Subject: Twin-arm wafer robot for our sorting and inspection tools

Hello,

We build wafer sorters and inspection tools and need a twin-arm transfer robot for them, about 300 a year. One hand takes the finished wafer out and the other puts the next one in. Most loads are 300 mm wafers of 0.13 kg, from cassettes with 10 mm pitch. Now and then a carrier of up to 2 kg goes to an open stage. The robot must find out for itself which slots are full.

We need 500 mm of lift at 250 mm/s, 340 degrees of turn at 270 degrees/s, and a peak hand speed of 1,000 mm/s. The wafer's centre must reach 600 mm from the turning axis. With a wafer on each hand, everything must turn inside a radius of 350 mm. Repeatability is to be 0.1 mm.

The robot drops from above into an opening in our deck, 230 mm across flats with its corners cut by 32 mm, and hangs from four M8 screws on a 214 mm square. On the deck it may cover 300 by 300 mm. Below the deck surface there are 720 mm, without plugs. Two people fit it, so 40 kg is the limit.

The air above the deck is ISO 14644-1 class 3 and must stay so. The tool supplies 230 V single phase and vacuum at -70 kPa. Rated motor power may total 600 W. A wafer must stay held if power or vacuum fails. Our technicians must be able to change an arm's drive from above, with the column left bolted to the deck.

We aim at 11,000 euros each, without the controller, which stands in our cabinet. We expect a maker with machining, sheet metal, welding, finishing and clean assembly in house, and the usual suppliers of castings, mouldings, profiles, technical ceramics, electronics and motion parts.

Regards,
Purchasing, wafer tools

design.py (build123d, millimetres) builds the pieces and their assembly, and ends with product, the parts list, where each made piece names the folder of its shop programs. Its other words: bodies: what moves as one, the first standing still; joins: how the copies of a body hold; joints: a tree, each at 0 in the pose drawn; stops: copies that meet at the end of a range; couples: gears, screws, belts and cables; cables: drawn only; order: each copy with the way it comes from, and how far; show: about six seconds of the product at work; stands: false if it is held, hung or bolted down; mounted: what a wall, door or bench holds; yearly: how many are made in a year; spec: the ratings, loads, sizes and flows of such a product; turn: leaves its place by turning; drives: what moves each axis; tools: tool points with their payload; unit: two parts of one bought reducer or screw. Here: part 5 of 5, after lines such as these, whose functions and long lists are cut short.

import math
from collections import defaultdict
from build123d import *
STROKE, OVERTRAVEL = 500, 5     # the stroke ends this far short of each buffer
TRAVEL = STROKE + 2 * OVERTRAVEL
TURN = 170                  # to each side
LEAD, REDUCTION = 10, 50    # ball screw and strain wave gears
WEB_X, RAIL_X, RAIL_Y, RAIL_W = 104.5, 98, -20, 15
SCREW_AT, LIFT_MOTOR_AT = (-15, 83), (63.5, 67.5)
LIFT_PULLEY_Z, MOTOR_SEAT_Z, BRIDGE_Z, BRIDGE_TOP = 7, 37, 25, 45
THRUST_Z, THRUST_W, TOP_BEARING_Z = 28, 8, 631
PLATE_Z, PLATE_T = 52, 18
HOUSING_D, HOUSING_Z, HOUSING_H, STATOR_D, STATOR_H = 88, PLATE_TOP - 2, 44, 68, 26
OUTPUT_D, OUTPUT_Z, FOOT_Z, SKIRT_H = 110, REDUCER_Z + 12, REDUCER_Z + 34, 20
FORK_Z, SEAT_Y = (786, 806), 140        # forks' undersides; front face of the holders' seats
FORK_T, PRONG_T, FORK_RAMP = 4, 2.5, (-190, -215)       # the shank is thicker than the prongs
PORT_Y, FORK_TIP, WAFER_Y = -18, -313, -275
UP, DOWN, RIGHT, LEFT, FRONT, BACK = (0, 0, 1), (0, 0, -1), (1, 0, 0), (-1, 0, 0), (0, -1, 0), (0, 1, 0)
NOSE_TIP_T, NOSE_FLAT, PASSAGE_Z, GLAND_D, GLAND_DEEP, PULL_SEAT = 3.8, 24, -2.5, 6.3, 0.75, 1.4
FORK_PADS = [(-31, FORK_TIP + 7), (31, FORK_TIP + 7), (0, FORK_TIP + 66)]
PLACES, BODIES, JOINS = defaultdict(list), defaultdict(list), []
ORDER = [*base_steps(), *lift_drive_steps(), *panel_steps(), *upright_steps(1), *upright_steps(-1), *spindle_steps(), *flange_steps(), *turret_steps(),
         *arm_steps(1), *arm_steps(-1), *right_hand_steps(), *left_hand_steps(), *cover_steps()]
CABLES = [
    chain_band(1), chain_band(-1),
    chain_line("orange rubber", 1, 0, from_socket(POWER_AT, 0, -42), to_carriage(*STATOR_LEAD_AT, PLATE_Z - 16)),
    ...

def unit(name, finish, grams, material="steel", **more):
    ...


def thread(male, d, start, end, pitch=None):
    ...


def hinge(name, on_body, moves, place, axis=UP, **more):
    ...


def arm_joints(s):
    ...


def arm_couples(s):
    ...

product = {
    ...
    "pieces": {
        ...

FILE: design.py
        "Sensor plug": unit("keyed miniature plug, 3 contacts at 1.25 mm, 50 V 1 A", "white plastic", 0.1, "plastic"),
        "Tube union": unit("push-in panel union for 4 mm tube", "white plastic", 2, "plastic"),
        "Vacuum inlet": unit("push-in bulkhead fitting M10 for 6 mm tube", "nickel", 12, "brass", threads=[thread(True, 10, (0, 0, 0), (0, 0, 22), 1)]),
        "Elbow fitting": unit("push-in elbow M5 for 6 mm tube", "nickel", 6, "brass", threads=[thread(True, 5, (0, 0, 0), (0, 0, -4))]),
        "Barb fitting": unit("barb fitting M3 for 4 mm tube", "nickel", 0.6, "brass", threads=[thread(True, 3, (0, 0, 0), (0, 0, -3))]),
        "Vacuum valve": unit("3/2 solenoid vacuum valve, direct acting, normally open, 24 V 1 W", "grey plastic", 35, "plastic"),
        "Check valve": unit("press-in check valve cartridge 4 x 6, opens at 2 kPa", "stainless steel", 0.4),
        "Vacuum filter": unit("in-line vacuum filter for 4 mm tube", "white plastic", 5, "plastic"),
        "Window plug": unit("blanking plug for a 15 x 7 opening", "black rubber", 0.4, "rubber"), "Key hole plug": unit("blanking plug for a 13 mm hole", "black rubber", 1.2, "rubber"),
        "Ceramic fork": unit("alumina vacuum wafer fork, Y type, 307 x 70 x 4, prongs 2.5", "white ceramic", 170, "ceramic"),
    },
    "bodies": dict(BODIES),
    "joins": JOINS,
    "joints": [
        {"name": "lift", "type": "slide", "on": "frame", "moves": "carriage", "at": [0, RAIL_Y, PLATE_Z], "axis": list(UP), "range": [0, TRAVEL]},
        hinge("ball screw", "frame", "ball screw", (*SCREW_AT, THRUST_Z)),
        hinge("lift motor", "frame", "lift motor shaft", (*LIFT_MOTOR_AT, MOTOR_SEAT_Z)),
        hinge("turn", "carriage", "turret", (0, 0, OUTPUT_Z), range=[-TURN, TURN]),
        hinge("turn rotor", "carriage", "turn rotor", (0, 0, HOUSING_Z)),
        *arm_joints(1), *arm_joints(-1)],
    # The turn and the shoulders end at the controller's limits; dog and stop, and the shoulders' stop pins, meet about a degree beyond.
    "stops": [{"joint": "lift", "at": 0, "between": ["Carriage cheek-1", "Lift buffer-1"]},
              {"joint": "lift", "at": TRAVEL, "between": ["Carriage cheek-1", "Lift buffer-3"]}],
    "couples": [
        {"follows": "ball screw", "drive": "lift", "ratio": -360 / LEAD, "between": ["Ball screw-1", "Ball nut-1"], "unit": True},
        {"follows": "lift motor", "drive": "ball screw", "ratio": 1, "between": ["Lift motor pulley-1", "Drive pulley-1"], "belt": "Lift belt-1"},
        {"follows": "turn rotor", "drive": "turn", "ratio": -REDUCTION, "between": ["Turn wave generator-1", "Turn flexspline-1"], "unit": True},
        *arm_couples(1), *arm_couples(-1)],
    "drives": [
        {"joint": "lift", "by": ["Lift motor-1", "Lift motor shaft-1"], "rated": 350, "peak": 700, "speed": 250, "brake": True},
        {"joint": "turn", "by": ["Turn stator-1", "Turn rotor-1"], "rated": 22, "peak": 65, "speed": 270},
        *[{"joint": f"{side} shoulder", "by": [f"Arm motor-{n}", f"Arm motor shaft-{n}"], "rated": 8, "peak": 14, "speed": 206} for n, side in ((1, "right"), (2, "left"))]],
    "tools": [{"on": f"Ceramic fork-{k + 1}", "at": [0, SEAT_Y + WAFER_Y, z + FORK_T], "payload_kg": 2} for k, z in enumerate(FORK_Z)],
    # The controller stands in its own cabinet, on 200 to 240 V single phase behind a 10 A breaker. Its two-channel stop circuit, which the
    # tool's doors also open, stops in category 1: the drives brake the axes and hold them, two safety contacts in series cut the brake's feed, and the
    # torque comes off all four drives 0.2 s later, when the brake has closed.
    # The grip needs no power: each valve's spring joins its fork to the vacuum, and its coil is fed only to let go. If the supply's vacuum fails too,
    #   or the other fork is empty, a check valve under each valve shuts the fork's vacuum in while the axes come to rest.
    # Motor rails, 200 V three-phase from the four drives, through the power socket (8 A a contact), orange chain cables of 4 x 0.5 mm2 with an earth core:
    #   lift and turn 1.6 A each (4.8 A peak); each arm 1.1 A, which its drive limits to 0.95 A, the shoulder's peak of 14 N m.
    # Protective earth, 1.5 mm2, from the power socket's earth contact to its own screw in the base plate; from a second screw through the chain to the
    #   carriage plate, and from there up the mast to the turret floor. The seats of motor housing and mast head on these two are bare.
    # Encoder rail, 5 V 0.6 A from the drives, through the signal socket, black cables: one to each of the four absolute encoders.
    # Brake feed, 24 V 0.3 A from the safety contacts, through the signal socket to the interface board, and there on a low-side switch with a 33 V clamp,
    #   so that the brake closes in 20 ms. A check line beside the feed shows the controller a shorted switch or lead before each start.
    # 24 V 0.7 A from the controller, through the signal socket to the interface board (fuse 1.5 A), grey cables:
    #   two valves 0.04 A, each on a low-side switch; fan 0.08 A;
    #   three lift switches, three home sensors, two vacuum switches and the mapping sensor, whose outputs go to the controller's inputs.
    # Vacuum, -70 kPa: inlet, manifold, then for each fork a check valve, a valve with its vacuum switch, a filter, a union and a 4 mm tube through the hollow posts.
    "cables": CABLES,
    "order": ORDER,
    "show": [
        {"move": {"lift": 300, "turn": 60}, "seconds": 1.3},
        {"move": {"right shoulder": 125}, "seconds": 0.8},
        {"move": {"lift": 310}, "seconds": 0.3},
        {"move": {"right shoulder": 0}, "seconds": 0.8},
        {"move": {"lift": OVERTRAVEL + STROKE, "turn": -110}, "seconds": 1.1},
        {"move": {"left shoulder": 125}, "seconds": 0.8},
        {"move": {"left shoulder": 0, "right shoulder": 125}, "seconds": 0.9},
        {"move": {"right shoulder": 0}, "seconds": 0.7},
        {"move": {"lift": OVERTRAVEL, "turn": 0}, "seconds": 2}],
    "stands": False, "mounted": ["Top flange-1"],
    # The forks' passages work at 0.7 bar below the room's pressure, not above it
    "spec": {"grams": 33000, "volts": 230, "watts": 600,
             "flows": [{"of": "air", "bar": 0.7, "in": [0, SEAT_Y + FORK_PADS[2][1], z + FORK_T], "out": [0, SEAT_Y + 7, z + PASSAGE_Z], "bore": 0.6} for z in FORK_Z]},
}
